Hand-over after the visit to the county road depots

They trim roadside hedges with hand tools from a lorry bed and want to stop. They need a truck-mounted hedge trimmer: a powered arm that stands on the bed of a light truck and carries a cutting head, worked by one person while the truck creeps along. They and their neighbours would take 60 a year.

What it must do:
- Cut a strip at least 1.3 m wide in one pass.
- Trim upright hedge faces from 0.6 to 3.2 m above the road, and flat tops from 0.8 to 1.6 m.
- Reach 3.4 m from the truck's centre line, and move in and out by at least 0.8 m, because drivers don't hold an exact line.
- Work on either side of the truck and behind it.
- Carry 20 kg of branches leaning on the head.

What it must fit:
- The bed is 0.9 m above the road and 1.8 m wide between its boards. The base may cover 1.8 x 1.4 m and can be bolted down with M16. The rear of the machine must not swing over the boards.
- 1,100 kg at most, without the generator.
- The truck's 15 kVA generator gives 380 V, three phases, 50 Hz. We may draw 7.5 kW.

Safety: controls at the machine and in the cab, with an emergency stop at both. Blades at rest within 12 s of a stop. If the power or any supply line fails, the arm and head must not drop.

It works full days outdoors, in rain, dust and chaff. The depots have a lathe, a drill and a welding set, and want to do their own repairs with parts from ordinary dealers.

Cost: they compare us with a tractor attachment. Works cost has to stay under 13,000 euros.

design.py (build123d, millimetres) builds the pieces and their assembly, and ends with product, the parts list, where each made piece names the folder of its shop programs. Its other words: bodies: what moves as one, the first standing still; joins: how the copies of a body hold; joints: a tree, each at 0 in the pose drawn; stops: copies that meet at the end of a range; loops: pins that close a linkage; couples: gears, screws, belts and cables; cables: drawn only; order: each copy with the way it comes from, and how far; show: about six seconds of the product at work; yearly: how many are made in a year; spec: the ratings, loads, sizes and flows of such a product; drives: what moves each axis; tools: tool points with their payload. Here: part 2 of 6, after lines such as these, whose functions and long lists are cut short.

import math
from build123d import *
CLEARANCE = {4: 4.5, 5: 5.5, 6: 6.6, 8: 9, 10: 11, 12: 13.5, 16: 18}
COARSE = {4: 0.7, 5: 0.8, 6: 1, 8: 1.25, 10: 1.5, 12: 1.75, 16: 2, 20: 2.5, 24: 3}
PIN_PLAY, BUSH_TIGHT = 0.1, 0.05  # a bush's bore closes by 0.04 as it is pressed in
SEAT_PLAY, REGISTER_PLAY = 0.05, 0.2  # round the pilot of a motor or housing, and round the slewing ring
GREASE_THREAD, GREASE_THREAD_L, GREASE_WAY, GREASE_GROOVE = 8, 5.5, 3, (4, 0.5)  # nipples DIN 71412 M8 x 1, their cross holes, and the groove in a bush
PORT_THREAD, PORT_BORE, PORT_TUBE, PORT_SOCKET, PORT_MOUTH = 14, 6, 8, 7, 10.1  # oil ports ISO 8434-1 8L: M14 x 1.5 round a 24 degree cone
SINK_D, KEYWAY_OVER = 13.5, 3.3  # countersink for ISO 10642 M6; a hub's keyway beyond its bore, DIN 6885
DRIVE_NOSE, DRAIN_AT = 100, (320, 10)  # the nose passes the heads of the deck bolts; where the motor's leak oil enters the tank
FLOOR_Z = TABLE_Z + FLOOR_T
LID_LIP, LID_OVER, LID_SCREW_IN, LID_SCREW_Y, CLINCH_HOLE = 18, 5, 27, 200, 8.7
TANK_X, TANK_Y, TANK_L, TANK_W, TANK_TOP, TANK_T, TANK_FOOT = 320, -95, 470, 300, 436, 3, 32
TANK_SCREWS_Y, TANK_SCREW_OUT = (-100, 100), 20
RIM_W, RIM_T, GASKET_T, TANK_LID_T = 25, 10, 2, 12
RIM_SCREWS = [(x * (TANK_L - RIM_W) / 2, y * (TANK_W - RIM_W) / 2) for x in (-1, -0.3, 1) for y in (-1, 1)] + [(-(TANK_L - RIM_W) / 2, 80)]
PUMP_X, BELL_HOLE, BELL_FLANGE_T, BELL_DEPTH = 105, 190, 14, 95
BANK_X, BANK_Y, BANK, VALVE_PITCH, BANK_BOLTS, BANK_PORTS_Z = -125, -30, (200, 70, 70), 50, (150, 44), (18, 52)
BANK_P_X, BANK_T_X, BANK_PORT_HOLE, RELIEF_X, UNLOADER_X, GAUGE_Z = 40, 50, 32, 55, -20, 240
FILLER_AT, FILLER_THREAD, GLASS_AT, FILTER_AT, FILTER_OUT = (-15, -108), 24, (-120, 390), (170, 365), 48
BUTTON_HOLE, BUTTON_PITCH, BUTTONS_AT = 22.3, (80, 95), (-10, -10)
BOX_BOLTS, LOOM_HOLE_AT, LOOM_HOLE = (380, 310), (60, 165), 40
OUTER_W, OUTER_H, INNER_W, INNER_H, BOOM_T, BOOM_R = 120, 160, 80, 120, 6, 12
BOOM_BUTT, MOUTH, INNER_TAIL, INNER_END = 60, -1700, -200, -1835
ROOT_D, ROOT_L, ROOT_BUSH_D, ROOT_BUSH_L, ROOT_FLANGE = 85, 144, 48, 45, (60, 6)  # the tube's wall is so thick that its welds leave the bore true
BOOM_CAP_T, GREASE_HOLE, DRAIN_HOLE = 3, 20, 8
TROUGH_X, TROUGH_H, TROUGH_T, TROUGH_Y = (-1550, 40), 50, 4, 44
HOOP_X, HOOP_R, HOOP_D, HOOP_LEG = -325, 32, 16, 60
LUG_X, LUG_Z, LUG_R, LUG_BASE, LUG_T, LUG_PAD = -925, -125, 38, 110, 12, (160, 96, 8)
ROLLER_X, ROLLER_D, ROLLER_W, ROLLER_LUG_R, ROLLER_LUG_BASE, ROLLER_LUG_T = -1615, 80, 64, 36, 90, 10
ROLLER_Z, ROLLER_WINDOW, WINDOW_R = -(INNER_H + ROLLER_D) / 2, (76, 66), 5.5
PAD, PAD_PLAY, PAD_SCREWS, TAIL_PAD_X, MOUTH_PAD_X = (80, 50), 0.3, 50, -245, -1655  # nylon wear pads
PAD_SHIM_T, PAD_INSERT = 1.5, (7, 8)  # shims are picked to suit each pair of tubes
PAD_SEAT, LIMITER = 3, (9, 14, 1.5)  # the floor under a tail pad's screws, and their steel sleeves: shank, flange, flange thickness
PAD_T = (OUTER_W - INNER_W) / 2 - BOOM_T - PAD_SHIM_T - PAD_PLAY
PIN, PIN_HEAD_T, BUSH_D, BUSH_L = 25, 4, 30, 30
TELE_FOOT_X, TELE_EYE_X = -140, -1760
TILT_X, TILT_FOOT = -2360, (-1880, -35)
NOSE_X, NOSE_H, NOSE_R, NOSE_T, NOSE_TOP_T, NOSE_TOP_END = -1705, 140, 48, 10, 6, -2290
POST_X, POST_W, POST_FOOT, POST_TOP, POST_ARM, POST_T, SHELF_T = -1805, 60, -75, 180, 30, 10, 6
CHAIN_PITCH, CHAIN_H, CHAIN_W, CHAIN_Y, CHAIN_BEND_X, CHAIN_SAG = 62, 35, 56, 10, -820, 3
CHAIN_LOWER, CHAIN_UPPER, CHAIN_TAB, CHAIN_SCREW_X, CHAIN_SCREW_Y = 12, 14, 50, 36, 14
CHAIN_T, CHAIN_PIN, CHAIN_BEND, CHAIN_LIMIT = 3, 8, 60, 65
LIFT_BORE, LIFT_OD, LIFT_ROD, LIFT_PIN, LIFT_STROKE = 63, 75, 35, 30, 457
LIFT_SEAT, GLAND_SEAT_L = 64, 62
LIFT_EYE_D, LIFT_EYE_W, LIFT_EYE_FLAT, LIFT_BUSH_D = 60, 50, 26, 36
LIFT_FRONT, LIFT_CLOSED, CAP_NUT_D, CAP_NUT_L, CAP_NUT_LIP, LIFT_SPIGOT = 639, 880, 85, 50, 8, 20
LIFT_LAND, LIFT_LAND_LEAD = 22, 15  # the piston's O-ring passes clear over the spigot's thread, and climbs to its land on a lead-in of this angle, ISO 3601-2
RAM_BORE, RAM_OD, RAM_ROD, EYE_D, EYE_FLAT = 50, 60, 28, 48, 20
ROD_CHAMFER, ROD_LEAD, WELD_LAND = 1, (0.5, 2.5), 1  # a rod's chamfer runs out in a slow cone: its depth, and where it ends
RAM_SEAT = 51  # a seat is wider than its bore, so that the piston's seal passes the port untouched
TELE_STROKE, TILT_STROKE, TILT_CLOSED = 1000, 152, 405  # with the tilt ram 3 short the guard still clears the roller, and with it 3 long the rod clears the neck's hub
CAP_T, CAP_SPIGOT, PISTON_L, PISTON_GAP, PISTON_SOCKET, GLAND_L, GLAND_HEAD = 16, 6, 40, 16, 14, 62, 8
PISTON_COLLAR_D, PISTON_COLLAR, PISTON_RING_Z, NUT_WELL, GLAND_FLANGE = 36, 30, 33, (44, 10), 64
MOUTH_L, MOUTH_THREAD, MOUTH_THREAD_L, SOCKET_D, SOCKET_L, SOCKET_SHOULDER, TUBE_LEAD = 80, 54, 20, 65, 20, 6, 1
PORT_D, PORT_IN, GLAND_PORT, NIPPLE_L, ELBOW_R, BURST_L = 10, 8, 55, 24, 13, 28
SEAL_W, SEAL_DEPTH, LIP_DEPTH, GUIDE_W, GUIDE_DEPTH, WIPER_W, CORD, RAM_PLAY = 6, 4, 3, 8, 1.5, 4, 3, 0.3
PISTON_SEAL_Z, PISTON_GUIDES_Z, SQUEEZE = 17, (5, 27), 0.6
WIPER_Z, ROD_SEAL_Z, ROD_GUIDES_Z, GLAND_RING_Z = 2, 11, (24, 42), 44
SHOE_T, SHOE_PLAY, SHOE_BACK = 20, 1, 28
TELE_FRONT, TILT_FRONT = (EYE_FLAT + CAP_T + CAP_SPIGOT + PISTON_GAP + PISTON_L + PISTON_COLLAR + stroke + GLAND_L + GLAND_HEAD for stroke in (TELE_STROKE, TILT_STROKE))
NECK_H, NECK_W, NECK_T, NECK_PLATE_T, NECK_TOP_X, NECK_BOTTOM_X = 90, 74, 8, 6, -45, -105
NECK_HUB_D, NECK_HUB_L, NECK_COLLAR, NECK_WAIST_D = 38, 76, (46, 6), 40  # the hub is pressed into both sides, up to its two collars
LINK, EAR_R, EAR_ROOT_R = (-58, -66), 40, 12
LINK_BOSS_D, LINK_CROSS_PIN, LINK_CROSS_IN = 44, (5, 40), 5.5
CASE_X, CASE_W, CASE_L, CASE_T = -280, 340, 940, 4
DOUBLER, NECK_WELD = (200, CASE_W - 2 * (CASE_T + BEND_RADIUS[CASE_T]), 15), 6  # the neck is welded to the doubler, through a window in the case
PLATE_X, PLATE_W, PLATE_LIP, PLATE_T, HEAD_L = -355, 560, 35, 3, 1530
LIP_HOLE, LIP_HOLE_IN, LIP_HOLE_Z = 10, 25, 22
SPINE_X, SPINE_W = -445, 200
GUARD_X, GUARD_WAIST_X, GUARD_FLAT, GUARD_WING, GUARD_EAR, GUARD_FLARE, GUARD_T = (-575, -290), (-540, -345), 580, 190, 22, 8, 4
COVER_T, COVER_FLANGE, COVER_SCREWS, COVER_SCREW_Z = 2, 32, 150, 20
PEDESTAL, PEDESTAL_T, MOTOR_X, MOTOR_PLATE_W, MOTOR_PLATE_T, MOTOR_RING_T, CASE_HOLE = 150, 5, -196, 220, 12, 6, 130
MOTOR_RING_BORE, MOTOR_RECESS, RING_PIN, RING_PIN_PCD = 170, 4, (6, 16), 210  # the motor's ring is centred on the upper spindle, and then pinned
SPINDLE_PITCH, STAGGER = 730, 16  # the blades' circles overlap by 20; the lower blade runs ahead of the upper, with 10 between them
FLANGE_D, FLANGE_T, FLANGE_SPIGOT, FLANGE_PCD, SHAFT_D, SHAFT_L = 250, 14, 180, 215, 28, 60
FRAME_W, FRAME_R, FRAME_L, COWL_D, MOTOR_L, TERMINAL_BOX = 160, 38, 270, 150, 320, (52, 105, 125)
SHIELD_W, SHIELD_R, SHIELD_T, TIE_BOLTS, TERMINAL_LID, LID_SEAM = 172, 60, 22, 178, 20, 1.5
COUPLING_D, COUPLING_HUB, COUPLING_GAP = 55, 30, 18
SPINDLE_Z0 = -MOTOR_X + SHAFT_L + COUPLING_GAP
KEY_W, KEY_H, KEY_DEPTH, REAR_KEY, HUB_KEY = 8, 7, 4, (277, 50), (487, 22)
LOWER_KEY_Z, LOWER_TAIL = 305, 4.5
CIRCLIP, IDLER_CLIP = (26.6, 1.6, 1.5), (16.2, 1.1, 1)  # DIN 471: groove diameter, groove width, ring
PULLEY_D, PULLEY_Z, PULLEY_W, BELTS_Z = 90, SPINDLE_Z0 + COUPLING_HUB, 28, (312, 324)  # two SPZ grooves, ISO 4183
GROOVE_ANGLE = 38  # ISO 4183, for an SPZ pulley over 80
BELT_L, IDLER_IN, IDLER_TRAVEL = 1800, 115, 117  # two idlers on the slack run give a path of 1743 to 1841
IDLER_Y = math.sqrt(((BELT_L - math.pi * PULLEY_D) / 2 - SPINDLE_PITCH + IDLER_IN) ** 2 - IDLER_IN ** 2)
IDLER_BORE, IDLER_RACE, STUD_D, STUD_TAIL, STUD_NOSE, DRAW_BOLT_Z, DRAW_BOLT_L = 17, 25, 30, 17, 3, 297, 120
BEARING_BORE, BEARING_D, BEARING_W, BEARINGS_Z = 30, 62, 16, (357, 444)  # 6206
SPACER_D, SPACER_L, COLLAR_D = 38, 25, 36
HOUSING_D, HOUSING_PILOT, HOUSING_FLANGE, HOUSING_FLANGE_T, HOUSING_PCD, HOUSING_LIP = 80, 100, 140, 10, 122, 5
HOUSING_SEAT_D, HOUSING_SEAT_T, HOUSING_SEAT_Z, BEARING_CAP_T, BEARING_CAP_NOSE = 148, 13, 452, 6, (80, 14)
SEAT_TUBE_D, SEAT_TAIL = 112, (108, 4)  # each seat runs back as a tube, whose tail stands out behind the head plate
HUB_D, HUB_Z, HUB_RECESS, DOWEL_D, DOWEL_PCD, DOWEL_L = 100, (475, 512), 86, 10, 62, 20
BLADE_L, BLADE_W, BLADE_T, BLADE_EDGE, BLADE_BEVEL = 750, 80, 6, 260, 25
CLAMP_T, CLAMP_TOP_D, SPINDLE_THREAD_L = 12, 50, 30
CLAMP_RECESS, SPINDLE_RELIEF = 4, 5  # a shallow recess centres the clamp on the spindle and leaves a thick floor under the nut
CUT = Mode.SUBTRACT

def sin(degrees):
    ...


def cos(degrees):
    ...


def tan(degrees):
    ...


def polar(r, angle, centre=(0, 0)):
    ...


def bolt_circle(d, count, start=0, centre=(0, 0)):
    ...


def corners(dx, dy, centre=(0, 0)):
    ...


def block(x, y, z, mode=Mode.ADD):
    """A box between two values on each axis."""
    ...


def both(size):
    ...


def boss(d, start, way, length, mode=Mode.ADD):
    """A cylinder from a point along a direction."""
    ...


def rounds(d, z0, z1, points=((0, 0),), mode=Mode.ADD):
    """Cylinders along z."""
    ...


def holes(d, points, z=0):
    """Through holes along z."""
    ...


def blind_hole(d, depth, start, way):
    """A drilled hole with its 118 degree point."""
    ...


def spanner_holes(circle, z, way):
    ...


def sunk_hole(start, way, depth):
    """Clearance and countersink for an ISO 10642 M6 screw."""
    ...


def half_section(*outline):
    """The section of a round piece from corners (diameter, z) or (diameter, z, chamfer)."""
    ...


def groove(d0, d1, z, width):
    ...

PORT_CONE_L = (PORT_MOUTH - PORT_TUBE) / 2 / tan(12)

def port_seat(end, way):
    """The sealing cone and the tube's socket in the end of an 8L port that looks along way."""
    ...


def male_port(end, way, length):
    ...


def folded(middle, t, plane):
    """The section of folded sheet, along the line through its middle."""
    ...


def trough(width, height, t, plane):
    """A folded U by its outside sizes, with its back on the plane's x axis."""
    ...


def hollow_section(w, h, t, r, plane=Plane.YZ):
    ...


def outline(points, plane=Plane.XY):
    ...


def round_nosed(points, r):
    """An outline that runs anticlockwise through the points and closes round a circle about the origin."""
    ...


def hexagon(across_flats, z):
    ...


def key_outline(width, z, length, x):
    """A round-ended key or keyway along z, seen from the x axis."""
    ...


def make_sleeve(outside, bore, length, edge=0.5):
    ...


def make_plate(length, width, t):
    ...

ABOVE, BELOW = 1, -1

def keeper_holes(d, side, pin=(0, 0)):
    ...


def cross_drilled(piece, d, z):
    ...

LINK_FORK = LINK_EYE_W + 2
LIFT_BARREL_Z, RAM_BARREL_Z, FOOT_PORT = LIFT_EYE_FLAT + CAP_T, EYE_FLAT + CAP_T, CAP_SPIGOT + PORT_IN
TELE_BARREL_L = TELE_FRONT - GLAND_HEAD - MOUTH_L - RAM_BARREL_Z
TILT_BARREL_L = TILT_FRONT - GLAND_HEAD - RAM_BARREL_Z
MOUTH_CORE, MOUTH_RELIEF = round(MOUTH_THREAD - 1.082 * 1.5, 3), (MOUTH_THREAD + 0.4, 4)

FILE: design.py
def mouth_bore(front):
    """Thread, relief and lead-in of a small ram's mouth, from its front down to the gland's seat."""
    thread_end, (relief, width) = front - MOUTH_THREAD_L, MOUTH_RELIEF
    return [(MOUTH_THREAD, front), (MOUTH_THREAD, thread_end), (relief, thread_end), (relief, thread_end - width), (MOUTH_CORE, thread_end - width), (RAM_SEAT, thread_end - width - 2.5)]


def make_telescope_barrel():
    """One honed tube for the piston's whole stroke."""
    with BuildPart() as barrel:
        revolve(half_section((RAM_BORE, 0), (RAM_OD, 0), (RAM_OD, TELE_BARREL_L), (RAM_BORE, TELE_BARREL_L, TUBE_LEAD)), Axis.Z)
        boss(PORT_D, (0, 0, FOOT_PORT), (-1, 0, 0), RAM_OD, CUT)
    return barrel.part


def make_barrel_mouth():
    # The telescope's barrel is longer than the lathe, so its thread is in this piece. The socket centres it, and the fillet weld stays outside the tube
    socket = RAM_OD + 0.1
    with BuildPart() as mouth:
        revolve(half_section((RAM_SEAT, 0), (socket, 0), (socket, -SOCKET_L, 0.3), (SOCKET_D, -SOCKET_L), (SOCKET_D, SOCKET_SHOULDER, 0.5), (RAM_OD, SOCKET_SHOULDER), (RAM_OD, MOUTH_L),
                             *mouth_bore(MOUTH_L)), Axis.Z)
        boss(PORT_D, (0, 0, MOUTH_L - GLAND_PORT), (1, 0, 0), RAM_OD, CUT)
    return mouth.part


def make_tilt_barrel():
    seat_end = TILT_BARREL_L - GLAND_SEAT_L
    with BuildPart() as barrel:
        revolve(half_section((RAM_BORE, 0), (RAM_OD, 0), (RAM_OD, TILT_BARREL_L), *mouth_bore(TILT_BARREL_L), (RAM_SEAT, seat_end), (RAM_BORE, seat_end - 2)), Axis.Z)
        for z in (FOOT_PORT, TILT_BARREL_L - GLAND_PORT):
            boss(PORT_D, (0, 0, z), (1, 0, 0), RAM_OD, CUT)
    return barrel.part


def gland_grooves(rod, bore, ring_z):
    """Wiper, rod seal and two guide rings inside, an O-ring outside."""
    groove(rod, rod + 2 * LIP_DEPTH, WIPER_Z, WIPER_W)
    groove(rod, rod + 2 * LIP_DEPTH, ROD_SEAL_Z, SEAL_W)
    for z in ROD_GUIDES_Z:
        groove(rod, rod + 2 * GUIDE_DEPTH, z, GUIDE_W)
    groove(bore - 1.6 * CORD, bore, ring_z - 2, 4)


GLAND_END = GLAND_HEAD + GLAND_L
GLAND_NOSE = GLAND_HEAD + GLAND_PORT - PORT_D / 2 - 1  # from here on oil passes round it


def make_lift_gland():
    bore, seat = LIFT_ROD + RAM_PLAY, LIFT_SEAT - 0.06
    with BuildPart() as gland:
        revolve(half_section((bore, 0, 0.5), (LIFT_OD - 3, 0, 1), (LIFT_OD - 3, GLAND_HEAD), (seat, GLAND_HEAD), (seat, GLAND_NOSE, 1), (LIFT_BORE - 8, GLAND_NOSE),
                             (LIFT_BORE - 8, GLAND_END, 1), (bore, GLAND_END, 1)), Axis.Z)
        gland_grooves(LIFT_ROD, LIFT_SEAT, GLAND_RING_Z)
    return gland.part


GLAND_SPANNER, CAP_NUT_SPANNER = 48, 66


def make_ram_gland():
    """Its flange stands out from the barrel, and keeps the telescope's shoe on."""
    bore, seat, relief, thread_end = RAM_ROD + RAM_PLAY, RAM_SEAT - 0.06, MOUTH_THREAD - 2.2, GLAND_HEAD + MOUTH_THREAD_L
    with BuildPart() as gland:
        revolve(half_section((bore, 0, 0.5), (GLAND_FLANGE, 0, 1), (GLAND_FLANGE, GLAND_HEAD), (relief, GLAND_HEAD), (relief, GLAND_HEAD + 3), (MOUTH_THREAD, GLAND_HEAD + 3),
                             (MOUTH_THREAD, thread_end, 1), (seat, thread_end), (seat, GLAND_NOSE, 1), (RAM_BORE - 8, GLAND_NOSE), (RAM_BORE - 8, GLAND_END, 1),
                             (bore, GLAND_END, 1)), Axis.Z)
        gland_grooves(RAM_ROD, RAM_SEAT, GLAND_RING_Z)
        spanner_holes(GLAND_SPANNER, 0, 1)
    return gland.part


def make_cap_nut():
    floor, relief = CAP_NUT_L - CAP_NUT_LIP, LIFT_OD + 0.5
    with BuildPart() as nut:
        revolve(half_section((LIFT_OD, 0), (CAP_NUT_D, 0, 1), (CAP_NUT_D, CAP_NUT_L, 2), (LIFT_ROD + 13, CAP_NUT_L, 1), (LIFT_ROD + 13, floor), (relief, floor),
                             (relief, floor - GLAND_HEAD), (LIFT_OD, floor - GLAND_HEAD)), Axis.Z)
        spanner_holes(CAP_NUT_SPANNER, CAP_NUT_L, -1)
    return nut.part


def piston_grooves(bore, rod):
    """Seal and two guide rings outside, an O-ring on the rod."""
    groove(rod, rod + 1.6 * CORD, PISTON_RING_Z - 2, 4)
    groove(bore - 2 * SEAL_DEPTH, bore, PISTON_SEAL_Z, SEAL_W)
    for z in PISTON_GUIDES_Z:
        groove(bore - 2 * GUIDE_DEPTH, bore, z, GUIDE_W)


def make_lift_piston():
    d, bore, (well, floor) = LIFT_BORE - 2 * RAM_PLAY, LIFT_LAND + 0.05, NUT_WELL
    with BuildPart() as piston:
        revolve(half_section((bore, floor), (well, floor), (well, 0, 0.5), (d, 0, 1), (d, PISTON_L, 1), (bore, PISTON_L, 1)), Axis.Z)
        piston_grooves(LIFT_BORE, LIFT_LAND)
    return piston.part


def make_ram_piston():
    """Its collar meets the gland while seal and guide rings are still in the honed tube."""
    d, socket, front = RAM_BORE - 2 * RAM_PLAY, RAM_ROD + 0.05, PISTON_L + PISTON_COLLAR
    with BuildPart() as piston:
        revolve(half_section((17, 0, 0.5), (d, 0, 1), (d, PISTON_L, 1), (PISTON_COLLAR_D, PISTON_L), (PISTON_COLLAR_D, front, 0.5), (socket, front, 0.5), (socket, ROD_START),
                             (17, ROD_START)), Axis.Z)
        piston_grooves(RAM_BORE, RAM_ROD)
    return piston.part


# Rods are measured from the back of their piston
LIFT_PISTON_Z, RAM_PISTON_Z = LIFT_BARREL_Z + CAP_SPIGOT + PISTON_GAP, RAM_BARREL_Z + CAP_SPIGOT + PISTON_GAP
LIFT_ROD_L = LIFT_CLOSED - LIFT_EYE_FLAT - LIFT_PISTON_Z
TELE_ROD_L = TELE_FOOT_X - TELE_EYE_X - EYE_FLAT - RAM_PISTON_Z
TILT_ROD_L = TILT_CLOSED - EYE_FLAT - RAM_PISTON_Z
ROD_START, ROD_THREAD_L = PISTON_L - PISTON_SOCKET, 28
LIFT_RELIEF = (NUT_WELL[1] + 1, NUT_WELL[1] + 6)
LIFT_LAND_Z = LIFT_RELIEF[1] + (LIFT_LAND - LIFT_SPIGOT) / 2 / tan(LIFT_LAND_LEAD)


def make_lift_rod():
    relief, (start, end) = LIFT_SPIGOT - 1.4 * COARSE[LIFT_SPIGOT], LIFT_RELIEF
    with BuildPart() as rod:
        revolve(half_section((0, -PISTON_GAP), (LIFT_SPIGOT, -PISTON_GAP, 1.5), (LIFT_SPIGOT, start), (relief, start), (relief, end), (LIFT_SPIGOT, end),
                             (LIFT_LAND, LIFT_LAND_Z), (LIFT_LAND, PISTON_L), (LIFT_ROD, PISTON_L, 1.5), (LIFT_ROD, LIFT_ROD_L), (0, LIFT_ROD_L)), Axis.Z)
    return rod.part


ROD_TIP = [(RAM_ROD - 2 * ROD_CHAMFER, 0), (RAM_ROD - 2 * ROD_LEAD[0], ROD_CHAMFER - ROD_LEAD[0]), (RAM_ROD, ROD_LEAD[1])]


def make_rod(length, *chamfer):
    """Its lead-in opens the gland's seals and the piston's O-ring."""
    with BuildPart() as rod:
        revolve(half_section((0, ROD_START), *[(d, ROD_START + z) for d, z in ROD_TIP], (RAM_ROD, length, *chamfer), (0, length)), Axis.Z)
        blind_hole(14, ROD_THREAD_L + 8, (0, 0, ROD_START), (0, 0, 1))
        rounds(16, ROD_START, ROD_START + ROD_THREAD_L, mode=CUT)
    return rod.part


def make_telescope_rod():
    return make_rod(TELE_ROD_L, ROD_CHAMFER)


def make_tilt_rod():
    return make_rod(TILT_ROD_L)


def make_port_nipple():
    with BuildPart() as nipple:
        revolve(half_section((PORT_BORE, -3), (PORT_D - 0.2, -3), (PORT_D - 0.2, 0), (18, 0), (18, NIPPLE_L - 14, 0.5), (11.8, NIPPLE_L - 14), (11.8, NIPPLE_L - 11),
                             (PORT_THREAD, NIPPLE_L - 11), (PORT_THREAD, NIPPLE_L, 1), (PORT_BORE, NIPPLE_L)), Axis.Z)
        port_seat((0, 0, NIPPLE_L), (0, 0, 1))  # ISO 8434-1 8L
    return nipple.part


def make_port_elbow():
    with BuildPart() as elbow:
        rounds(PORT_D - 0.2, -3, 0)
        block(both(18), both(18), (0, ELBOW_R + 9))
        male_port((NIPPLE_L, 0, ELBOW_R), (1, 0, 0), NIPPLE_L)
        rounds(PORT_BORE, -3, ELBOW_R + 3, mode=CUT)
    return elbow.part


HOSE_END_L, HOSE_END_THREAD = 38, 10


def swivel_nut():
    """The nut of an 8L end, and the nose that it draws into the port's cone."""
    extrude(hexagon(17, -HOSE_END_THREAD), HOSE_END_THREAD + 4)
    rounds(PORT_THREAD, -HOSE_END_THREAD, 0, mode=CUT)
    revolve(half_section((0, 0), (PORT_MOUTH - SEAT_PLAY, 0), (PORT_TUBE - SEAT_PLAY, -PORT_CONE_L), (0, -PORT_CONE_L)), Axis.Z)


def make_hose_end():
    with BuildPart() as end:
        swivel_nut()
        revolve(half_section((0, 4), (10, 4), (10, 8), (16, 8), (16, HOSE_END_L - HOSE_END_THREAD, 1), (0, HOSE_END_L - HOSE_END_THREAD)), Axis.Z)
        holes(5, [(0, 0)])
    return end.part


def make_burst_valve():
    """It sits on a ram's port, and shuts if a torn hose lets the oil rush out"""
    with BuildPart() as valve:
        swivel_nut()
        rounds(12, 4, 6)
        extrude(hexagon(17, 6), BURST_L - 18)
        male_port((0, 0, BURST_L), (0, 0, 1), 12)
        holes(5, [(0, 0)])
    return valve.part


SWEEP_UP, SWEEP_R, SWEEP_OUT = 22, 16, 62


def make_hose_elbow():
    with BuildPart() as elbow:
        with BuildLine(Plane.XZ) as path:
            FilletPolyline((0, 0), (0, SWEEP_UP + SWEEP_R), (SWEEP_OUT, SWEEP_UP + SWEEP_R), radius=SWEEP_R)
        with BuildSketch():
            Circle(5)
        sweep()
        swivel_nut()
        boss(16, (SWEEP_OUT, 0, SWEEP_UP + SWEEP_R), (-1, 0, 0), 28)
        rounds(PORT_BORE, -PORT_CONE_L, 0, mode=CUT)
        with BuildSketch():
            Circle(3)
        sweep(path=path.line, mode=CUT)
    return elbow.part


SHOE_W, SHOE_H = INNER_W - 2 * (BOOM_T + SHOE_PLAY), INNER_H - 2 * (BOOM_T + SHOE_PLAY)


def make_barrel_shoe():
    with BuildPart() as shoe:
        with BuildSketch():
            RectangleRounded(SHOE_H, SHOE_W, 10)
            Circle(RAM_OD / 2 + 0.15, mode=CUT)
        extrude(amount=SHOE_T)
        boss(6, (0, 0, SHOE_T / 2), (1, 0, 0), SHOE_H, CUT)
    return shoe.part


# Outer boom


def chain_headings(rolled=0):
    """The slope of each link, from the fixed end round the bend to the post, once so many links have rolled from the lower run to the upper."""
    sag = math.degrees(math.asin(sin(CHAIN_SAG) * CHAIN_UPPER / (CHAIN_UPPER + rolled)))
    return [0] * (CHAIN_LOWER - rolled) + [CHAIN_BEND * k for k in (0.5, 1.5, 2.5)] + [180 + sag] * (CHAIN_UPPER + rolled)


def chain_pins(rolled=0):
    pins = [(CHAIN_BEND_X - CHAIN_LOWER * CHAIN_PITCH, (OUTER_H + CHAIN_H) / 2)]
    for angle in chain_headings(rolled):
        pins.append(polar(CHAIN_PITCH, angle, pins[-1]))
    return pins


CHAIN_PINS = chain_pins()
CHAIN_SCREWS = [[(pin[0] - CHAIN_SCREW_X, CHAIN_Y + y) for y in both(2 * CHAIN_SCREW_Y)] for pin in (CHAIN_PINS[0], CHAIN_PINS[-1])]
SHELF_Z = CHAIN_PINS[-1][1] - CHAIN_H / 2
PAD_WAYS = [(0, 0, 1), (0, 1, 0), (0, -1, 0), (0, 0, -1)]


def on_wall(x, way, w, h):
    """The point on a boom tube's wall that looks along way."""
    return Vector(x, way[1] * w / 2, way[2] * h / 2)


def make_outer_boom():
    with BuildPart() as boom:
        extrude(hollow_section(OUTER_W, OUTER_H, BOOM_T, BOOM_R, Plane.YZ.offset(MOUTH)), BOOM_BUTT - MOUTH)
        for x, d in ((0, ROOT_D + 0.2), (TELE_FOOT_X, PIN)):
            boss(d, (x, -OUTER_W / 2, 0), (0, 1, 0), OUTER_W, CUT)
        with BuildSketch(Plane.XY.offset(-OUTER_H / 2)):
            with Locations((ROLLER_X, 0)):
                RectangleRounded(*ROLLER_WINDOW, WINDOW_R)
        extrude(amount=BOOM_T, mode=CUT)
        for way in PAD_WAYS[:3]:
            for x in both(PAD_SCREWS):
                sunk_hole(on_wall(MOUTH_PAD_X + x, way, OUTER_W, OUTER_H), -Vector(way), BOOM_T)
        rounds(6, OUTER_H / 2 - BOOM_T, OUTER_H / 2, CHAIN_SCREWS[0], CUT)
    return boom.part


BUTT_HOSES_Z = both(2 * (RAM_OD / 2 + ELBOW_R))


def make_butt_cap():
    with BuildPart() as cap:
        with BuildSketch():
            RectangleRounded(OUTER_H - BOOM_T, OUTER_W - BOOM_T, BOOM_R - BOOM_T / 2)
        extrude(amount=BOOM_CAP_T)
        holes(LOOM_HOLE, [(z, 0) for z in BUTT_HOSES_Z])
        holes(GREASE_HOLE, [(0, 0)])
        holes(DRAIN_HOLE, [(OUTER_H / 2 - BOOM_T - DRAIN_HOLE / 2, y) for y in both(OUTER_W / 2)])
    return cap.part


def make_root_tube():
    with BuildPart() as tube:
        revolve(half_section((ROOT_BUSH_D, 0, 1), (ROOT_D, 0, 1), (ROOT_D, ROOT_L, 1), (ROOT_BUSH_D, ROOT_L, 1)), Axis.Z)
        boss(GREASE_THREAD, (0, 0, ROOT_L / 2), (1, 0, 0), ROOT_D, CUT)  # grease fills the room between the bushes
    return tube.part


def make_trough_wall():
    return make_plate(TROUGH_X[1] - TROUGH_X[0], TROUGH_H, TROUGH_T)


def make_lifting_hoop():
    with BuildPart() as hoop:
        with BuildLine(Plane.XZ):
            Line((-HOOP_R, 0), (-HOOP_R, HOOP_LEG))
            ThreePointArc((-HOOP_R, HOOP_LEG), (0, HOOP_LEG + HOOP_R), (HOOP_R, HOOP_LEG))
            Line((HOOP_R, HOOP_LEG), (HOOP_R, 0))
        with BuildSketch():
            with Locations((-HOOP_R, 0)):
                Circle(HOOP_D / 2)
        sweep()
    return hoop.part


def make_lug(r, base, height, t, hole, far):
    with BuildPart() as lug:
        extrude(round_nosed([(base / 2, height), (-base / 2, height)], r), t, dir=(0, 0, 1))
        holes(hole, [(0, 0)])
        if far:
            holes(8, keeper_holes(hole, BELOW))
    return lug.part


def make_lug_pad():
    return make_plate(*LUG_PAD)


def make_lift_lug(far=False):
    return make_lug(LUG_R, LUG_BASE, -LUG_Z - OUTER_H / 2 - LUG_PAD[2], LUG_T, LIFT_PIN, far)


def make_far_lift_lug():
    return make_lift_lug(True)


def make_roller_lug(far=False):
    return make_lug(ROLLER_LUG_R, ROLLER_LUG_BASE, -ROLLER_Z - OUTER_H / 2, ROLLER_LUG_T, PIN, far)


def make_far_roller_lug():
    return make_roller_lug(True)


def make_roller():
    return make_sleeve(ROLLER_D, BUSH_D, ROLLER_W, 1.5)


PAD_HOLES = [(x, 0) for x in both(PAD_SCREWS)]


def make_pad(inserts):
    with BuildPart() as pad:
        with BuildSketch():
            RectangleRounded(*PAD, 5)
        extrude(amount=PAD_T)
        chamfer(pad.edges().group_by(Axis.Z)[-1], 1.5)
        if inserts:
            holes(PAD_INSERT[0], PAD_HOLES)
        else:
            holes(LIMITER[0], PAD_HOLES)
            rounds(LIMITER[1] + 1, PAD_SEAT, PAD_T, PAD_HOLES, CUT)
    return pad.part


def make_pad_shim():
    with BuildPart() as shim:
        with BuildSketch():
            RectangleRounded(*PAD, 5)
        extrude(amount=PAD_SHIM_T)
        holes(CLEARANCE[6], PAD_HOLES)
    return shim.part


def make_tail_pad():
    return make_pad(False)


def make_mouth_pad():
    return make_pad(True)


def chain_cheeks(y, length):
    """Two side plates whose outer faces stand y from the middle."""
    for side in (-1, 1):
        with BuildSketch(Plane.XZ.offset(side * y)) as plate:
            with Locations((length / 2, 0)):
                SlotCenterToCenter(length, CHAIN_H) if length else Circle(CHAIN_H / 2)
        extrude(plate.sketch, -side * CHAIN_T)


CHAIN_INNER_Y = CHAIN_W / 2 - CHAIN_T - 0.2


def make_chain_link(outer):
    y = CHAIN_W / 2 if outer else CHAIN_INNER_Y
    with BuildPart() as link:
        chain_cheeks(y, CHAIN_PITCH)
        for z in both(CHAIN_H - CHAIN_T):  # cross bars
            block((CHAIN_PITCH / 2 - 7, CHAIN_PITCH / 2 + 7), both(2 * y), (z - CHAIN_T / 2, z + CHAIN_T / 2))
        for x in (0, CHAIN_PITCH):
            for side in (-1, 1):
                if outer:  # rivets
                    boss(CHAIN_PIN, (x, side * y, 0), (0, -side, 0), 2 * CHAIN_T)
                    boss(2 * CHAIN_PIN, (x, side * y, 0), (0, side, 0), 2)
                else:
                    boss(CHAIN_PIN + 0.1, (x, side * y, 0), (0, -side, 0), CHAIN_T, CUT)
    return link.part


def make_chain_bracket():
    floor = (-CHAIN_H / 2, CHAIN_T - CHAIN_H / 2)
    with BuildPart() as bracket:
        chain_cheeks(CHAIN_INNER_Y, 0)
        block((-CHAIN_TAB, 0), both(2 * CHAIN_INNER_Y), floor)
        boss(CHAIN_PIN + 0.1, (0, -CHAIN_W / 2, 0), (0, 1, 0), CHAIN_W, CUT)
        rounds(CLEARANCE[6], *floor, [(-CHAIN_SCREW_X, y) for y in both(2 * CHAIN_SCREW_Y)], CUT)
    return bracket.part


# Inner boom


def make_inner_boom():
    with BuildPart() as boom:
        extrude(hollow_section(INNER_W, INNER_H, BOOM_T, BOOM_R, Plane.YZ.offset(INNER_END)), INNER_TAIL - INNER_END)
        boss(PIN, (TELE_EYE_X, -INNER_W / 2, 0), (0, 1, 0), INNER_W, CUT)
        for way in PAD_WAYS:
            for x in both(PAD_SCREWS):
                boss(6, on_wall(TAIL_PAD_X + x, way, INNER_W, INNER_H), -Vector(way), BOOM_T, CUT)
    return boom.part


def make_inner_cap():
    with BuildPart() as cap:
        with BuildSketch():
            RectangleRounded(INNER_H - BOOM_T, INNER_W - BOOM_T, BOOM_R - BOOM_T / 2)
        extrude(amount=BOOM_CAP_T)
    return cap.part


def make_nose_plate(far=False):
    taper, back, h = POST_X - TILT_X, NOSE_X - TILT_X, NOSE_H / 2
    pivots = [(0, 0), (TILT_FOOT[0] - TILT_X, TILT_FOOT[1])]
    with BuildPart() as plate:
        extrude(round_nosed([(taper, -h), (back, -h), (back, h), (taper, h)], NOSE_R), NOSE_T, dir=(0, 0, 1))
        holes(PIN, pivots + [(TELE_EYE_X - TILT_X, 0)])
        if far:
            holes(8, [spot for pivot in pivots for spot in keeper_holes(PIN, ABOVE, pivot)])
    return plate.part


def make_far_nose_plate():
    return make_nose_plate(True)


NOSE_SLOPE = math.degrees(math.atan((NOSE_H / 2 - NOSE_R) / (POST_X - TILT_X)))
TILT_PORTS = (RAM_BARREL_Z + FOOT_PORT, TILT_FRONT - GLAND_HEAD - GLAND_PORT)


def make_nose_top():
    with BuildPart() as top:
        block((NOSE_TOP_END - INNER_END, 0), both(INNER_W), (0, NOSE_TOP_T))
        with BuildSketch():
            with Locations(*[(TILT_FOOT[0] - INNER_END - port - 4, 0) for port in TILT_PORTS]):
                SlotOverall(60, 34)  # for the tilt hoses
        extrude(amount=NOSE_TOP_T, mode=CUT)
    return top.part


def make_chain_post():
    front, back, waist, arm = POST_X - TELE_EYE_X, NOSE_X - TELE_EYE_X, POST_X + POST_W - TELE_EYE_X, POST_TOP - POST_ARM
    with BuildPart() as post:
        extrude(outline([(front, POST_FOOT), (back, POST_FOOT), (back, -POST_FOOT), (waist, -POST_FOOT), (waist, arm), (back, arm), (back, POST_TOP), (front, POST_TOP)]),
                POST_T, dir=(0, 0, 1))
        holes(PIN, [(0, 0)])
    return post.part


def make_chain_shelf():
    with BuildPart() as shelf:
        block((0, NOSE_X - POST_X), both(INNER_W + 2 * NOSE_T), (0, SHELF_T))
        holes(6, [(x - POST_X, y) for x, y in CHAIN_SCREWS[1]])
    return shelf.part


# Head. Its folded pieces have x along the head and z forward

SPINDLES = [(x, 0) for x in (SPINDLE_PITCH / 2, -SPINDLE_PITCH / 2)]
HOUSING_BOLTS = bolt_circle(HOUSING_PCD, 4)
COVER_SCREWS_AT = corners(CASE_L + 2 * COVER_SCREW_Z, COVER_SCREWS)
CASE_DEPTH, SPINE_DEPTH, NECK_END = CASE_X - PLATE_X, PLATE_X - PLATE_T - SPINE_X, CASE_X - CASE_T
IDLERS_X = [side * (SPINDLE_PITCH / 2 - IDLER_IN) for side in (1, -1)]
DRAW_HOLES = [(x, CASE_W / 2, DRAW_BOLT_Z + CASE_X) for x in IDLERS_X]


def make_neck_side():
    """Its ear is the tilt ram's crank, so the tilt moment passes no weld before it reaches the doubler."""
    r, angle = NECK_H / 2, math.degrees(math.atan2(LINK[1], LINK[0]))
    flank = angle + math.degrees(math.acos((r - EAR_R) / math.hypot(*LINK)))
    root = (LINK[0] - math.sqrt(EAR_R ** 2 - (LINK[1] + r) ** 2), -r)
    with BuildPart() as side:
        with BuildSketch() as flat:
            with BuildLine():
                Polyline((0, r), (NECK_END, r), (NECK_END, -r), root)
                ThreePointArc(root, polar(EAR_R, angle, LINK), polar(EAR_R, flank, LINK))
                Line(polar(EAR_R, flank, LINK), polar(r, flank))
                ThreePointArc(polar(r, flank), (r, 0), (0, r))
            make_face()
            fillet(flat.vertices().sort_by_distance((*root, 0))[0], EAR_ROOT_R)
        extrude(amount=NECK_T, dir=(0, 0, 1))
        holes(NECK_HUB_D, [(0, 0)])
        holes(PIN, [LINK])
    return side.part


NECK_INSIDE = NECK_W - 2 * NECK_T
NECK_PLATES_Z = NECK_H / 2 - NECK_WELD  # top and bottom lie this far out, which leaves a land for their fillet welds
LINK_BOSS_L = (NECK_INSIDE - LINK_FORK) / 2


def make_neck_top():
    return make_plate(NECK_TOP_X - NECK_END, NECK_INSIDE, NECK_PLATE_T)


def make_neck_bottom():
    return make_plate(NECK_BOTTOM_X - NECK_END, NECK_INSIDE, NECK_PLATE_T)


def make_neck_hub():
    seat, end, shoulder, (collar, width) = NECK_HUB_D + BUSH_TIGHT, NECK_HUB_L / 2, NECK_INSIDE / 2, NECK_COLLAR
    half = [(NECK_WAIST_D, shoulder - width), (collar, shoulder - width), (collar, shoulder), (seat, shoulder), (seat, end, 1), (BUSH_D, end, 0.5)]
    with BuildPart() as hub:
        revolve(half_section(*half, *[(d, -z, *edge) for d, z, *edge in half[::-1]]), Axis.Z)
        boss(GREASE_THREAD, (0, 0, 0), (0, -1, 0), collar, CUT)
    return hub.part


def make_link_boss():
    return make_sleeve(LINK_BOSS_D, PIN, LINK_BOSS_L)


def make_far_link_boss():
    return cross_drilled(make_link_boss(), LINK_CROSS_PIN[0], LINK_CROSS_IN)


def make_belt_case():
    with BuildPart() as case:
        extrude(trough(CASE_W, CASE_DEPTH, CASE_T, Plane.YZ), CASE_L / 2, both=True)
        holes(CASE_HOLE, SPINDLES[:1])
        with BuildSketch():
            RectangleRounded(NECK_H + 2 * NECK_WELD, NECK_W + 2 * NECK_WELD, NECK_WELD)
            with Locations(*[(x, IDLER_TRAVEL / 2) for x in IDLERS_X]):
                SlotCenterToCenter(IDLER_TRAVEL, CLEARANCE[10], rotation=90)
        extrude(amount=CASE_T, mode=CUT)
        for spot in DRAW_HOLES:
            boss(CLEARANCE[8], spot, (0, -1, 0), CASE_T, CUT)
    return case.part


def make_case_doubler():
    return make_plate(*DOUBLER)


def make_case_cover():
    with BuildPart() as cover:
        extrude(folded([(COVER_T / 2, 0), (COVER_T / 2, CASE_DEPTH - COVER_T / 2), (COVER_FLANGE, CASE_DEPTH - COVER_T / 2)], COVER_T, Plane.XZ), CASE_W / 2, both=True)
        holes(CLEARANCE[6], [(COVER_SCREW_Z, y) for y in both(COVER_SCREWS)])
    return cover.part

def make_head_plate():
    with BuildPart() as plate:
        extrude(trough(PLATE_W, PLATE_LIP, PLATE_T, Plane.YZ), HEAD_L / 2, both=True)
        holes(SEAT_TAIL[0] + 0.4, SPINDLES)
        holes(CLINCH_HOLE, COVER_SCREWS_AT)
        for x in both(HEAD_L - 2 * LIP_HOLE_IN):
            boss(LIP_HOLE, (x, -PLATE_W / 2, LIP_HOLE_Z), (0, 1, 0), PLATE_W, CUT)
    return plate.part


def make_spine():
    with BuildPart() as spine:
        extrude(trough(SPINE_W, SPINE_DEPTH, PLATE_T, Plane.YZ), HEAD_L / 2, both=True)
        holes(HOUSING_SEAT_D + 0.4, SPINDLES)
    return spine.part


def make_housing_seat():
    """Its flange is welded into the spine and its tail into the head plate, so that both sheets carry the spindle in their own plane."""
    (tail, out), shoulder, flange = SEAT_TAIL, PLATE_T - PLATE_X, HOUSING_SEAT_Z - HOUSING_SEAT_T
    with BuildPart() as seat:
        revolve(half_section((HOUSING_PILOT, -PLATE_X - out, 0.5), (tail, -PLATE_X - out, 1), (tail, shoulder), (SEAT_TUBE_D, shoulder), (SEAT_TUBE_D, flange), (HOUSING_SEAT_D, flange, 1),
                             (HOUSING_SEAT_D, HOUSING_SEAT_Z, 0.5), (HOUSING_PILOT, HOUSING_SEAT_Z, 0.5)), Axis.Z)
        holes(8, HOUSING_BOLTS, HOUSING_SEAT_Z)
    return seat.part


def make_end_guard():
    (front, back), (waist_front, waist_back), t, ear = GUARD_X, GUARD_WAIST_X, GUARD_T, GUARD_EAR
    tip = polar(GUARD_WING, GUARD_FLARE, (GUARD_FLAT / 2, t / 2))
    with BuildPart() as guard:
        extrude(folded([(-tip[0], tip[1]), (-GUARD_FLAT / 2, t / 2), (GUARD_FLAT / 2, t / 2), tip], t, Plane.YZ.offset(waist_front)), waist_back - waist_front, dir=(1, 0, 0))
        for side in (-1, 1):  # each wing widens to two ears that gather the twigs
            wing = Plane((0, side * GUARD_FLAT / 2, t / 2), (1, 0, 0), (0, -side * sin(GUARD_FLARE), cos(GUARD_FLARE)))
            edge = [(waist_front, 5), (front, GUARD_WING), (front + 8, GUARD_WING), (waist_front, GUARD_WING - ear), (waist_back + 20, GUARD_WING - ear), (back - 8, GUARD_WING),
                    (back, GUARD_WING), (waist_back, 5)]
            extrude(outline([(x, side * y) for x, y in [(front, 5), (front, GUARD_WING + 1), (back, GUARD_WING + 1), (back, 5)]], wing), t, both=True, mode=CUT)
            extrude(outline([(x, side * y) for x, y in edge], wing), t / 2, both=True)
    return guard.part


PEDESTAL_L = MOTOR_X - MOTOR_RING_T - MOTOR_PLATE_T - CASE_X
FLANGE_BOLTS = bolt_circle(FLANGE_PCD, 4)


def make_pedestal():
    with BuildPart() as pedestal:
        extrude(hollow_section(PEDESTAL, PEDESTAL, PEDESTAL_T, 2 * PEDESTAL_T, Plane.XY), PEDESTAL_L)
    return pedestal.part


MOTOR_PLATE_HOLES, RING_PINS = bolt_circle(FLANGE_PCD, 4, 45), bolt_circle(RING_PIN_PCD, 2, 22.5)


def motor_plate_outline():
    # Flats between its four ears, behind the motor's flange
    with BuildSketch() as flat:
        Circle(FLANGE_D / 2)
        Rectangle(MOTOR_PLATE_W, MOTOR_PLATE_W, mode=Mode.INTERSECT)
        Circle(CASE_HOLE / 2, mode=CUT)
    return flat.sketch


def make_motor_plate():
    with BuildPart() as plate:
        extrude(motor_plate_outline(), MOTOR_PLATE_T)
        holes(12, MOTOR_PLATE_HOLES)
        holes(RING_PIN[0], RING_PINS)
    return plate.part


def make_motor_ring():
    """It takes the motor's spigot. Until it is pinned it can shift on the bolts, and so takes up the welded head's error."""
    seat, floor = FLANGE_SPIGOT + SEAT_PLAY, MOTOR_RING_T - MOTOR_RECESS
    with BuildPart() as ring:
        revolve(half_section((MOTOR_RING_BORE, 0), (FLANGE_D, 0), (FLANGE_D, MOTOR_RING_T), (seat, MOTOR_RING_T, 0.5), (seat, floor), (MOTOR_RING_BORE, floor)), Axis.Z)
        holes(CLEARANCE[12] + 1, MOTOR_PLATE_HOLES)
        holes(RING_PIN[0], RING_PINS)
    return ring.part


# Motors: the flange's face is z = 0 and the shaft points along +z

BOX_SIDE = 45  # the frame and its terminal box stand at this angle to the flange's holes


def make_motor_frame():
    high, wide, long = TERMINAL_BOX
    with BuildPart() as motor:
        with BuildSketch(Plane.XY.offset(-FRAME_L)):
            RectangleRounded(FRAME_W, FRAME_W, FRAME_R, rotation=BOX_SIDE)
        extrude(amount=FRAME_L - FLANGE_T - 20)
        with BuildSketch(Plane.XY.offset(40 - FRAME_L)):  # cooling fins
            with PolarLocations(FRAME_W / 2, 4, BOX_SIDE):
                with GridLocations(0, 14, 1, 7):
                    Rectangle(20, 8)
        extrude(amount=FRAME_L, mode=CUT)
        with BuildSketch(Plane.XY.offset(-FRAME_L)):  # the rear end shield and its four bolts
            RectangleRounded(SHIELD_W, SHIELD_W, SHIELD_R, rotation=BOX_SIDE)
        extrude(amount=SHIELD_T)
        rounds(10, -FRAME_L - 6, -FRAME_L, bolt_circle(TIE_BOLTS, 4))
        revolve(half_section((0, -FLANGE_T - 22), (150, -FLANGE_T - 22), (160, -FLANGE_T), (FLANGE_D, -FLANGE_T, 2), (FLANGE_D, 0), (FLANGE_SPIGOT, 0), (FLANGE_SPIGOT, 3.5, 0.5), (0, 3.5)), Axis.Z)
        top = Plane(origin=(*polar(FRAME_W / 2 + high, BOX_SIDE), -36 - long / 2), x_dir=(0, 0, 1), z_dir=(*polar(1, BOX_SIDE), 0))
        with BuildSketch(top):  # the terminal box, with the seam of its lid and the lid's screws
            RectangleRounded(long, wide, 20)
        extrude(amount=-high - 12)
        fillet(motor.edges().group_by(Axis((0, 0, 0), top.z_dir))[-1], 14)
        with BuildSketch(top.offset(-TERMINAL_LID)):
            RectangleRounded(long + 2, wide + 2, 21)
            RectangleRounded(long - 2 * LID_SEAM, wide - 2 * LID_SEAM, 20 - LID_SEAM, mode=CUT)
        extrude(amount=LID_SEAM, mode=CUT)
        with BuildSketch(top):
            with GridLocations(long - 44, wide - 44, 2, 2):
                Circle(4)
        extrude(amount=2.5)
        boss(22, MOTOR_GLAND, MOTOR_GLAND_WAY, 20)
        rounds(CLEARANCE[12] + 1, -FLANGE_T, 0, FLANGE_BOLTS, CUT)
        rounds(30.2, -FRAME_L, 4, mode=CUT)
        rounds(85, -FRAME_L + 45, -50, mode=CUT)
    return motor.part


MOTOR_GLAND_WAY = (*polar(1, BOX_SIDE - 90), 0)
MOTOR_GLAND = Vector(*polar(FRAME_W / 2 + 20, BOX_SIDE), -125) + Vector(MOTOR_GLAND_WAY) * (TERMINAL_BOX[1] / 2 - 1)


def make_motor_rotor(brake=0):
    tail = -FRAME_L - 28 - brake
    with BuildPart() as rotor:
        revolve(half_section((0, SHAFT_L), (SHAFT_D, SHAFT_L, 1), (SHAFT_D, 0), (30, 0), (30, -65), (84, -65), (84, 60 - FRAME_L), (30, 60 - FRAME_L), (30, tail), (0, tail)), Axis.Z)
        extrude(key_outline(KEY_W, 14, 42, SHAFT_D / 2 - KEY_DEPTH), KEY_H)
        with BuildSketch(Plane.XY.offset(tail)):  # fan
            with PolarLocations(35, 6):
                Rectangle(50, 3)
        extrude(amount=22)
    return rotor.part


def make_fan_cowl(length=MOTOR_L):
    with BuildPart() as cowl:
        with BuildSketch(Plane.XY.offset(-FRAME_L)):
            RectangleRounded(FRAME_W, FRAME_W, FRAME_R, rotation=BOX_SIDE)
            with Locations(*bolt_circle(TIE_BOLTS, 4)):
                Circle(7, mode=CUT)
        extrude(amount=-6)
        revolve(half_section((0, -FRAME_L), (COWL_D + 8, -FRAME_L), (COWL_D, -length, 10), (0, -length)), Axis.Z)
        revolve(half_section((0, -FRAME_L), (COWL_D + 2, -FRAME_L), (COWL_D - 6, 3 - length, 9), (0, 3 - length)), Axis.Z, mode=CUT)
        with BuildSketch(Plane.XY.offset(-length)):  # air inlet
            with PolarLocations(38, 16):
                SlotOverall(40, 5)
        extrude(amount=4, mode=CUT)
    return cowl.part


# Spindles


def keyed_bore(z0, z1):
    """The keyway of a 28 bore, DIN 6885."""
    block((0, SHAFT_D / 2 + KEYWAY_OVER), both(KEY_W), (z0, z1), CUT)


def make_coupling_hub():
    with BuildPart() as hub:
        rounds(COUPLING_D, 0, COUPLING_HUB)
        for angle in (30, 150, 270):
            extrude(outline([polar(r, angle + a) for r, a in ((16, -20), (27, -20), (27, 0), (27, 20), (16, 20))], Plane.XY.offset(COUPLING_HUB)), COUPLING_GAP - 2, dir=(0, 0, 1))
        holes(SHAFT_D + 0.02, [(0, 0)])
        keyed_bore(0, COUPLING_HUB)
        boss(6, (0, 0, COUPLING_HUB / 2), (1, 0, 0), COUPLING_D, CUT)
    return hub.part


def make_coupling_spider():
    with BuildPart() as spider:
        extrude(outline([polar(r, 60 * k + a) for k in range(6) for r, a in ((14.5, -10), (27, -10), (27, 10), (14.5, 10))]), COUPLING_GAP, dir=(0, 0, 1))
        holes(18, [(0, 0)])
    return spider.part


CLAMP_Z = HUB_Z[1] + BLADE_T
JOURNALS = ((BEARINGS_Z[0] - SPACER_L + 2, BEARINGS_Z[0] + BEARING_W), (BEARINGS_Z[1], BEARINGS_Z[1] + BEARING_W + SPACER_L - 2))


def spindle_thread(ahead):
    """The shoulder behind the thread's relief stays 1 clear of the clamp's floor."""
    return CLAMP_Z + CLAMP_RECESS + ahead - 1 + SPINDLE_RELIEF, CLAMP_Z + CLAMP_T + ahead + SPINDLE_THREAD_L - 3


def make_spindle(tail, key, clipped, ahead):
    seat, journal, (rear, front), (start, end) = SHAFT_D - 0.02, BEARING_BORE + 0.01, JOURNALS, spindle_thread(ahead)
    with BuildPart() as spindle:
        revolve(half_section((0, tail), (seat, tail, 1), (seat, rear[0]), (journal, rear[0], 0.5), (journal, rear[1]), (COLLAR_D, rear[1]), (COLLAR_D, front[0]),
                             (journal, front[0]), (journal, front[1], 0.5), (seat, front[1]), (seat, start - SPINDLE_RELIEF, 1), (16.5, start - SPINDLE_RELIEF), (16.5, start), (20, start),
                             (20, end, 1.75), (0, end)), Axis.Z)
        for z, length in (key, HUB_KEY):
            extrude(key_outline(KEY_W, z, length, SHAFT_D / 2 - KEY_DEPTH), KEY_H, mode=CUT)
        if clipped:
            groove(CIRCLIP[0], SHAFT_D, PULLEY_Z - CIRCLIP[1], CIRCLIP[1])
    return spindle.part


def make_upper_spindle():
    return make_spindle(SPINDLE_Z0, REAR_KEY, False, 0)


def make_lower_spindle():
    return make_spindle(PULLEY_Z - LOWER_TAIL, (LOWER_KEY_Z, HUB_KEY[1]), True, STAGGER)


def v_section(z, d, out, deep):
    """An SPZ belt or groove: 8.5 wide at the datum diameter d."""
    wide = lambda rise: 4.25 + rise * tan(GROOVE_ANGLE / 2)
    return [(d + 2 * out, z - wide(out)), (d + 2 * out, z + wide(out)), (d - 2 * deep, z + wide(-deep)), (d - 2 * deep, z - wide(-deep))]


def v_grooves():
    for z in BELTS_Z:
        revolve(half_section(*v_section(z, PULLEY_D, 2, 9)), Axis.Z, mode=CUT)


def make_pulley():
    start, end = PULLEY_Z, PULLEY_Z + PULLEY_W
    with BuildPart() as pulley:
        revolve(half_section((SHAFT_D, start, 0.5), (PULLEY_D + 4, start, 0.5), (PULLEY_D + 4, end, 0.5), (SHAFT_D, end, 0.5)), Axis.Z)
        v_grooves()
        keyed_bore(start, end)
    return pulley.part


def make_idler_wheel():
    start, end = PULLEY_Z + 1, PULLEY_Z + PULLEY_W - 1
    with BuildPart() as wheel:
        revolve(half_section((IDLER_RACE + 0.1, start), (PULLEY_D + 4, start), (PULLEY_D + 4, end), (IDLER_RACE + 0.1, end)), Axis.Z)
        v_grooves()
    return wheel.part


def make_idler_race():
    return make_sleeve(IDLER_RACE, IDLER_BORE, PULLEY_W)


STUD_FOOT = CASE_T - CASE_X
STUD_END, STUD_CLIP_Z = STUD_FOOT - STUD_TAIL, PULLEY_Z + PULLEY_W


def make_idler_stud():
    """A bolt through the case's wall draws it along its slot, and its nut then clamps it."""
    journal, nose = IDLER_BORE - 0.02, STUD_CLIP_Z + STUD_NOSE
    with BuildPart() as stud:
        revolve(half_section((0, STUD_END), (10, STUD_END, 1), (10, STUD_FOOT - 3), (7.8, STUD_FOOT - 3), (7.8, STUD_FOOT), (STUD_D, STUD_FOOT, 0.5), (STUD_D, PULLEY_Z, 0.5),
                             (journal, PULLEY_Z), (journal, nose, 0.5), (0, nose)), Axis.Z)
        groove(IDLER_CLIP[0], IDLER_BORE, STUD_CLIP_Z, IDLER_CLIP[1])
        boss(8, (0, -STUD_D / 2, DRAW_BOLT_Z), (0, 1, 0), STUD_D, CUT)
    return stud.part


def make_belt():
    wheels = SPINDLES[::-1] + [(x, IDLER_Y) for x in IDLERS_X]
    ways = [math.degrees(math.atan2(b[1] - a[1], b[0] - a[0])) - 90 for a, b in zip(wheels, wheels[1:] + wheels[:1])]
    r = PULLEY_D / 2
    with BuildPart() as belt:
        with BuildLine():
            for k, wheel in enumerate(wheels):
                wrap = (ways[k] - ways[k - 1]) % 360
                CenterArc(wheel, r, ways[k - 1], wrap)
                Line(polar(r, ways[k], wheel), polar(r, ways[k], wheels[(k + 1) % len(wheels)]))
        sweep(outline([(-d / 2, z) for d, z in v_section(0, PULLEY_D, 2, 6)], Plane.YZ))
    return belt.part


def make_bearing_ring(outer):
    pitch = (BEARING_BORE + BEARING_D) / 2
    with BuildPart() as ring:
        if outer:
            revolve(half_section((pitch - 5.8, 1), (pitch + 6, 1), (pitch + 6, 0), (BEARING_D, 0, 1), (BEARING_D, BEARING_W, 1), (pitch + 6, BEARING_W), (pitch + 6, BEARING_W - 1),
                                 (pitch - 5.8, BEARING_W - 1)), Axis.Z)
        else:
            revolve(half_section((BEARING_BORE, 0, 1), (pitch - 6, 0), (pitch - 6, BEARING_W), (BEARING_BORE, BEARING_W, 1)), Axis.Z)
    return ring.part


def make_spindle_spacer():
    return make_sleeve(SPACER_D, BEARING_BORE + 0.2, SPACER_L)


def make_bearing_sleeve():
    return make_sleeve(BEARING_D - 0.2, BEARING_D - 8, BEARINGS_Z[1] - BEARINGS_Z[0] - BEARING_W)


HOUSING_FACE = HOUSING_SEAT_Z + HOUSING_FLANGE_T


def make_spindle_housing():
    back, pilot, d = BEARINGS_Z[0] - HOUSING_LIP, HOUSING_SEAT_Z - HOUSING_SEAT_T, HOUSING_PILOT - SEAT_PLAY
    with BuildPart() as housing:
        revolve(half_section((BEARING_D - 8, back, 0.5), (HOUSING_D, back, 1), (HOUSING_D, pilot), (d, pilot, 1), (d, HOUSING_SEAT_Z), (HOUSING_FLANGE, HOUSING_SEAT_Z, 0.5),
                             (HOUSING_FLANGE, HOUSING_FACE, 0.5), (BEARING_D, HOUSING_FACE, 1), (BEARING_D, BEARINGS_Z[0]), (BEARING_D - 8, BEARINGS_Z[0])), Axis.Z)
        holes(CLEARANCE[8], HOUSING_BOLTS, HOUSING_FACE)
    return housing.part


def make_bearing_cap():
    spigot, face, (nose, nose_l) = BEARINGS_Z[1] + BEARING_W + 0.1, HOUSING_FACE + BEARING_CAP_T, BEARING_CAP_NOSE
    with BuildPart() as cap:
        revolve(half_section((BEARING_D - 8, spigot), (BEARING_D - 0.1, spigot, 0.5), (BEARING_D - 0.1, HOUSING_FACE), (HOUSING_FLANGE, HOUSING_FACE), (HOUSING_FLANGE, face, 0.5), (nose, face),
                             (nose, face + nose_l, 1), (SPACER_D + 1, face + nose_l, 0.5), (SPACER_D + 1, face), (BEARING_D - 8, face)), Axis.Z)
        holes(CLEARANCE[8], HOUSING_BOLTS, face)
    return cap.part


DOWELS, DOWEL_DEPTH = bolt_circle(DOWEL_PCD, 2), DOWEL_L - BLADE_T + 3
HUB_FLOOR = BEARINGS_Z[1] + BEARING_W + SPACER_L


def make_blade_hub(ahead=0):
    """Its rim reaches over the bearing cap's nose, so that nothing winds round the spindle."""
    face = HUB_Z[1] + ahead
    with BuildPart() as hub:
        revolve(half_section((HUB_RECESS, HUB_Z[0], 0.5), (HUB_D, HUB_Z[0], 1), (HUB_D, face, 1), (SHAFT_D, face, 0.5), (SHAFT_D, HUB_FLOOR, 0.5), (HUB_RECESS, HUB_FLOOR)), Axis.Z)
        keyed_bore(HUB_FLOOR, face)
        for x, y in DOWELS:  # blind, so that the dowels are shut in
            blind_hole(DOWEL_D - 0.02, DOWEL_DEPTH, (x, y, face), (0, 0, -1))
    return hub.part


def make_long_hub():
    return make_blade_hub(STAGGER)


def blade_outline():
    with BuildSketch() as flat:
        Rectangle(BLADE_L, BLADE_W)
        Circle(BLADE_L / 2, mode=Mode.INTERSECT)
        Circle(SHAFT_D / 2, mode=CUT)  # H7: it centres the blade on the spindle, and on the balancing arbor
        with Locations(*DOWELS):
            Circle((DOWEL_D + 0.3) / 2, mode=CUT)
    return flat.sketch


def make_blade():
    """The edges lie in the face toward the hedge, and the bevels on the hub's side, so that nothing rubs on the cut stems."""
    run = BLADE_T / tan(BLADE_BEVEL)
    with BuildPart() as blade:
        extrude(blade_outline(), BLADE_T)
        for side in (-1, 1):  # the leading edge of each wing
            extrude(outline([(side * BLADE_W / 2, BLADE_T), (side * BLADE_W / 2, 0), (side * (BLADE_W / 2 - run), 0)], Plane.YZ.offset(side * (BLADE_L / 2 - BLADE_EDGE))),
                    BLADE_EDGE, dir=(side, 0, 0), mode=CUT)
    return blade.part


def make_blade_clamp():
    """Its nut is tightened to 200 N m."""
    with BuildPart() as clamp:
        revolve(half_section((SHAFT_D + 0.2, 0, 0.5), (HUB_D, 0), (HUB_D, 3), (CLAMP_TOP_D, CLAMP_T), (20.5, CLAMP_T), (20.5, CLAMP_RECESS), (SHAFT_D + 0.2, CLAMP_RECESS)), Axis.Z)
    return clamp.part


# Power pack

TANK_H = TANK_TOP - FLOOR_Z
BELL_BOLTS = bolt_circle(FLANGE_PCD, 4, 45, (PUMP_X, 0))
BANK_BOLTS_AT = corners(*BANK_BOLTS, (BANK_X, BANK_Y))
VALVES_X = [(k - 1.5) * VALVE_PITCH for k in range(4)]


def make_tank_shell():
    with BuildPart() as shell:
        extrude(trough(TANK_W, TANK_H, TANK_T, Plane.YZ), TANK_L / 2 - TANK_T, both=True)
        for x, z in (GLASS_AT, FILTER_AT):
            boss(BUTTON_HOLE, (x, 0, z - FLOOR_Z), (0, 1, 0), TANK_W, CUT)
    return shell.part


def make_tank_end():
    with BuildPart() as end:
        extrude(folded([(TANK_T / 2, TANK_H), (TANK_T / 2, TANK_T / 2), (TANK_T + TANK_FOOT, TANK_T / 2)], TANK_T, Plane.XZ), TANK_W / 2, both=True)
        holes(CLEARANCE[8], [(TANK_T + TANK_SCREW_OUT, y) for y in TANK_SCREWS_Y])
    return end.part


def make_tank_frame(t, hole):
    with BuildPart() as frame:
        with BuildSketch():
            RectangleRounded(TANK_L, TANK_W, 4)
            RectangleRounded(TANK_L - 2 * RIM_W, TANK_W - 2 * RIM_W, 10, mode=CUT)
        extrude(amount=t)
        holes(hole, RIM_SCREWS)
    return frame.part


def make_tank_rim():
    return make_tank_frame(RIM_T, 8)


def make_tank_gasket():
    # At its free thickness; the lid's screws squeeze it by 0.3
    return make_tank_frame(GASKET_T, CLEARANCE[8])


def make_tank_lid():
    with BuildPart() as lid:
        with BuildSketch():
            RectangleRounded(TANK_L, TANK_W, 4)
        extrude(amount=TANK_LID_T)
        holes(CLEARANCE[8], RIM_SCREWS + BANK_BOLTS_AT)
        holes(BELL_HOLE, [(PUMP_X, 0)])
        holes(12, BELL_BOLTS)
        holes(BANK_PORT_HOLE, [(BANK_X + BANK_P_X, BANK_Y)])
        holes(FILLER_THREAD, [FILLER_AT])
        holes(PORT_D, [(DRAIN_AT[0] - TANK_X, DRAIN_AT[1] - TANK_Y)])
    return lid.part


def make_bell_housing():
    """In the motor's own frame, like the coupling and the pump."""
    with BuildPart() as bell:
        revolve(half_section((FLANGE_SPIGOT, 0), (FLANGE_D, 0), (FLANGE_D, BELL_FLANGE_T), (BELL_HOLE - 1, BELL_FLANGE_T), (BELL_HOLE - 1, 26), (130, BELL_FLANGE_T + BELL_DEPTH),
                             (37, BELL_FLANGE_T + BELL_DEPTH), (37, BELL_DEPTH + 4), (118, BELL_DEPTH + 4), (FLANGE_SPIGOT - 4, 22)), Axis.Z)
        holes(CLEARANCE[12], FLANGE_BOLTS)
    return bell.part
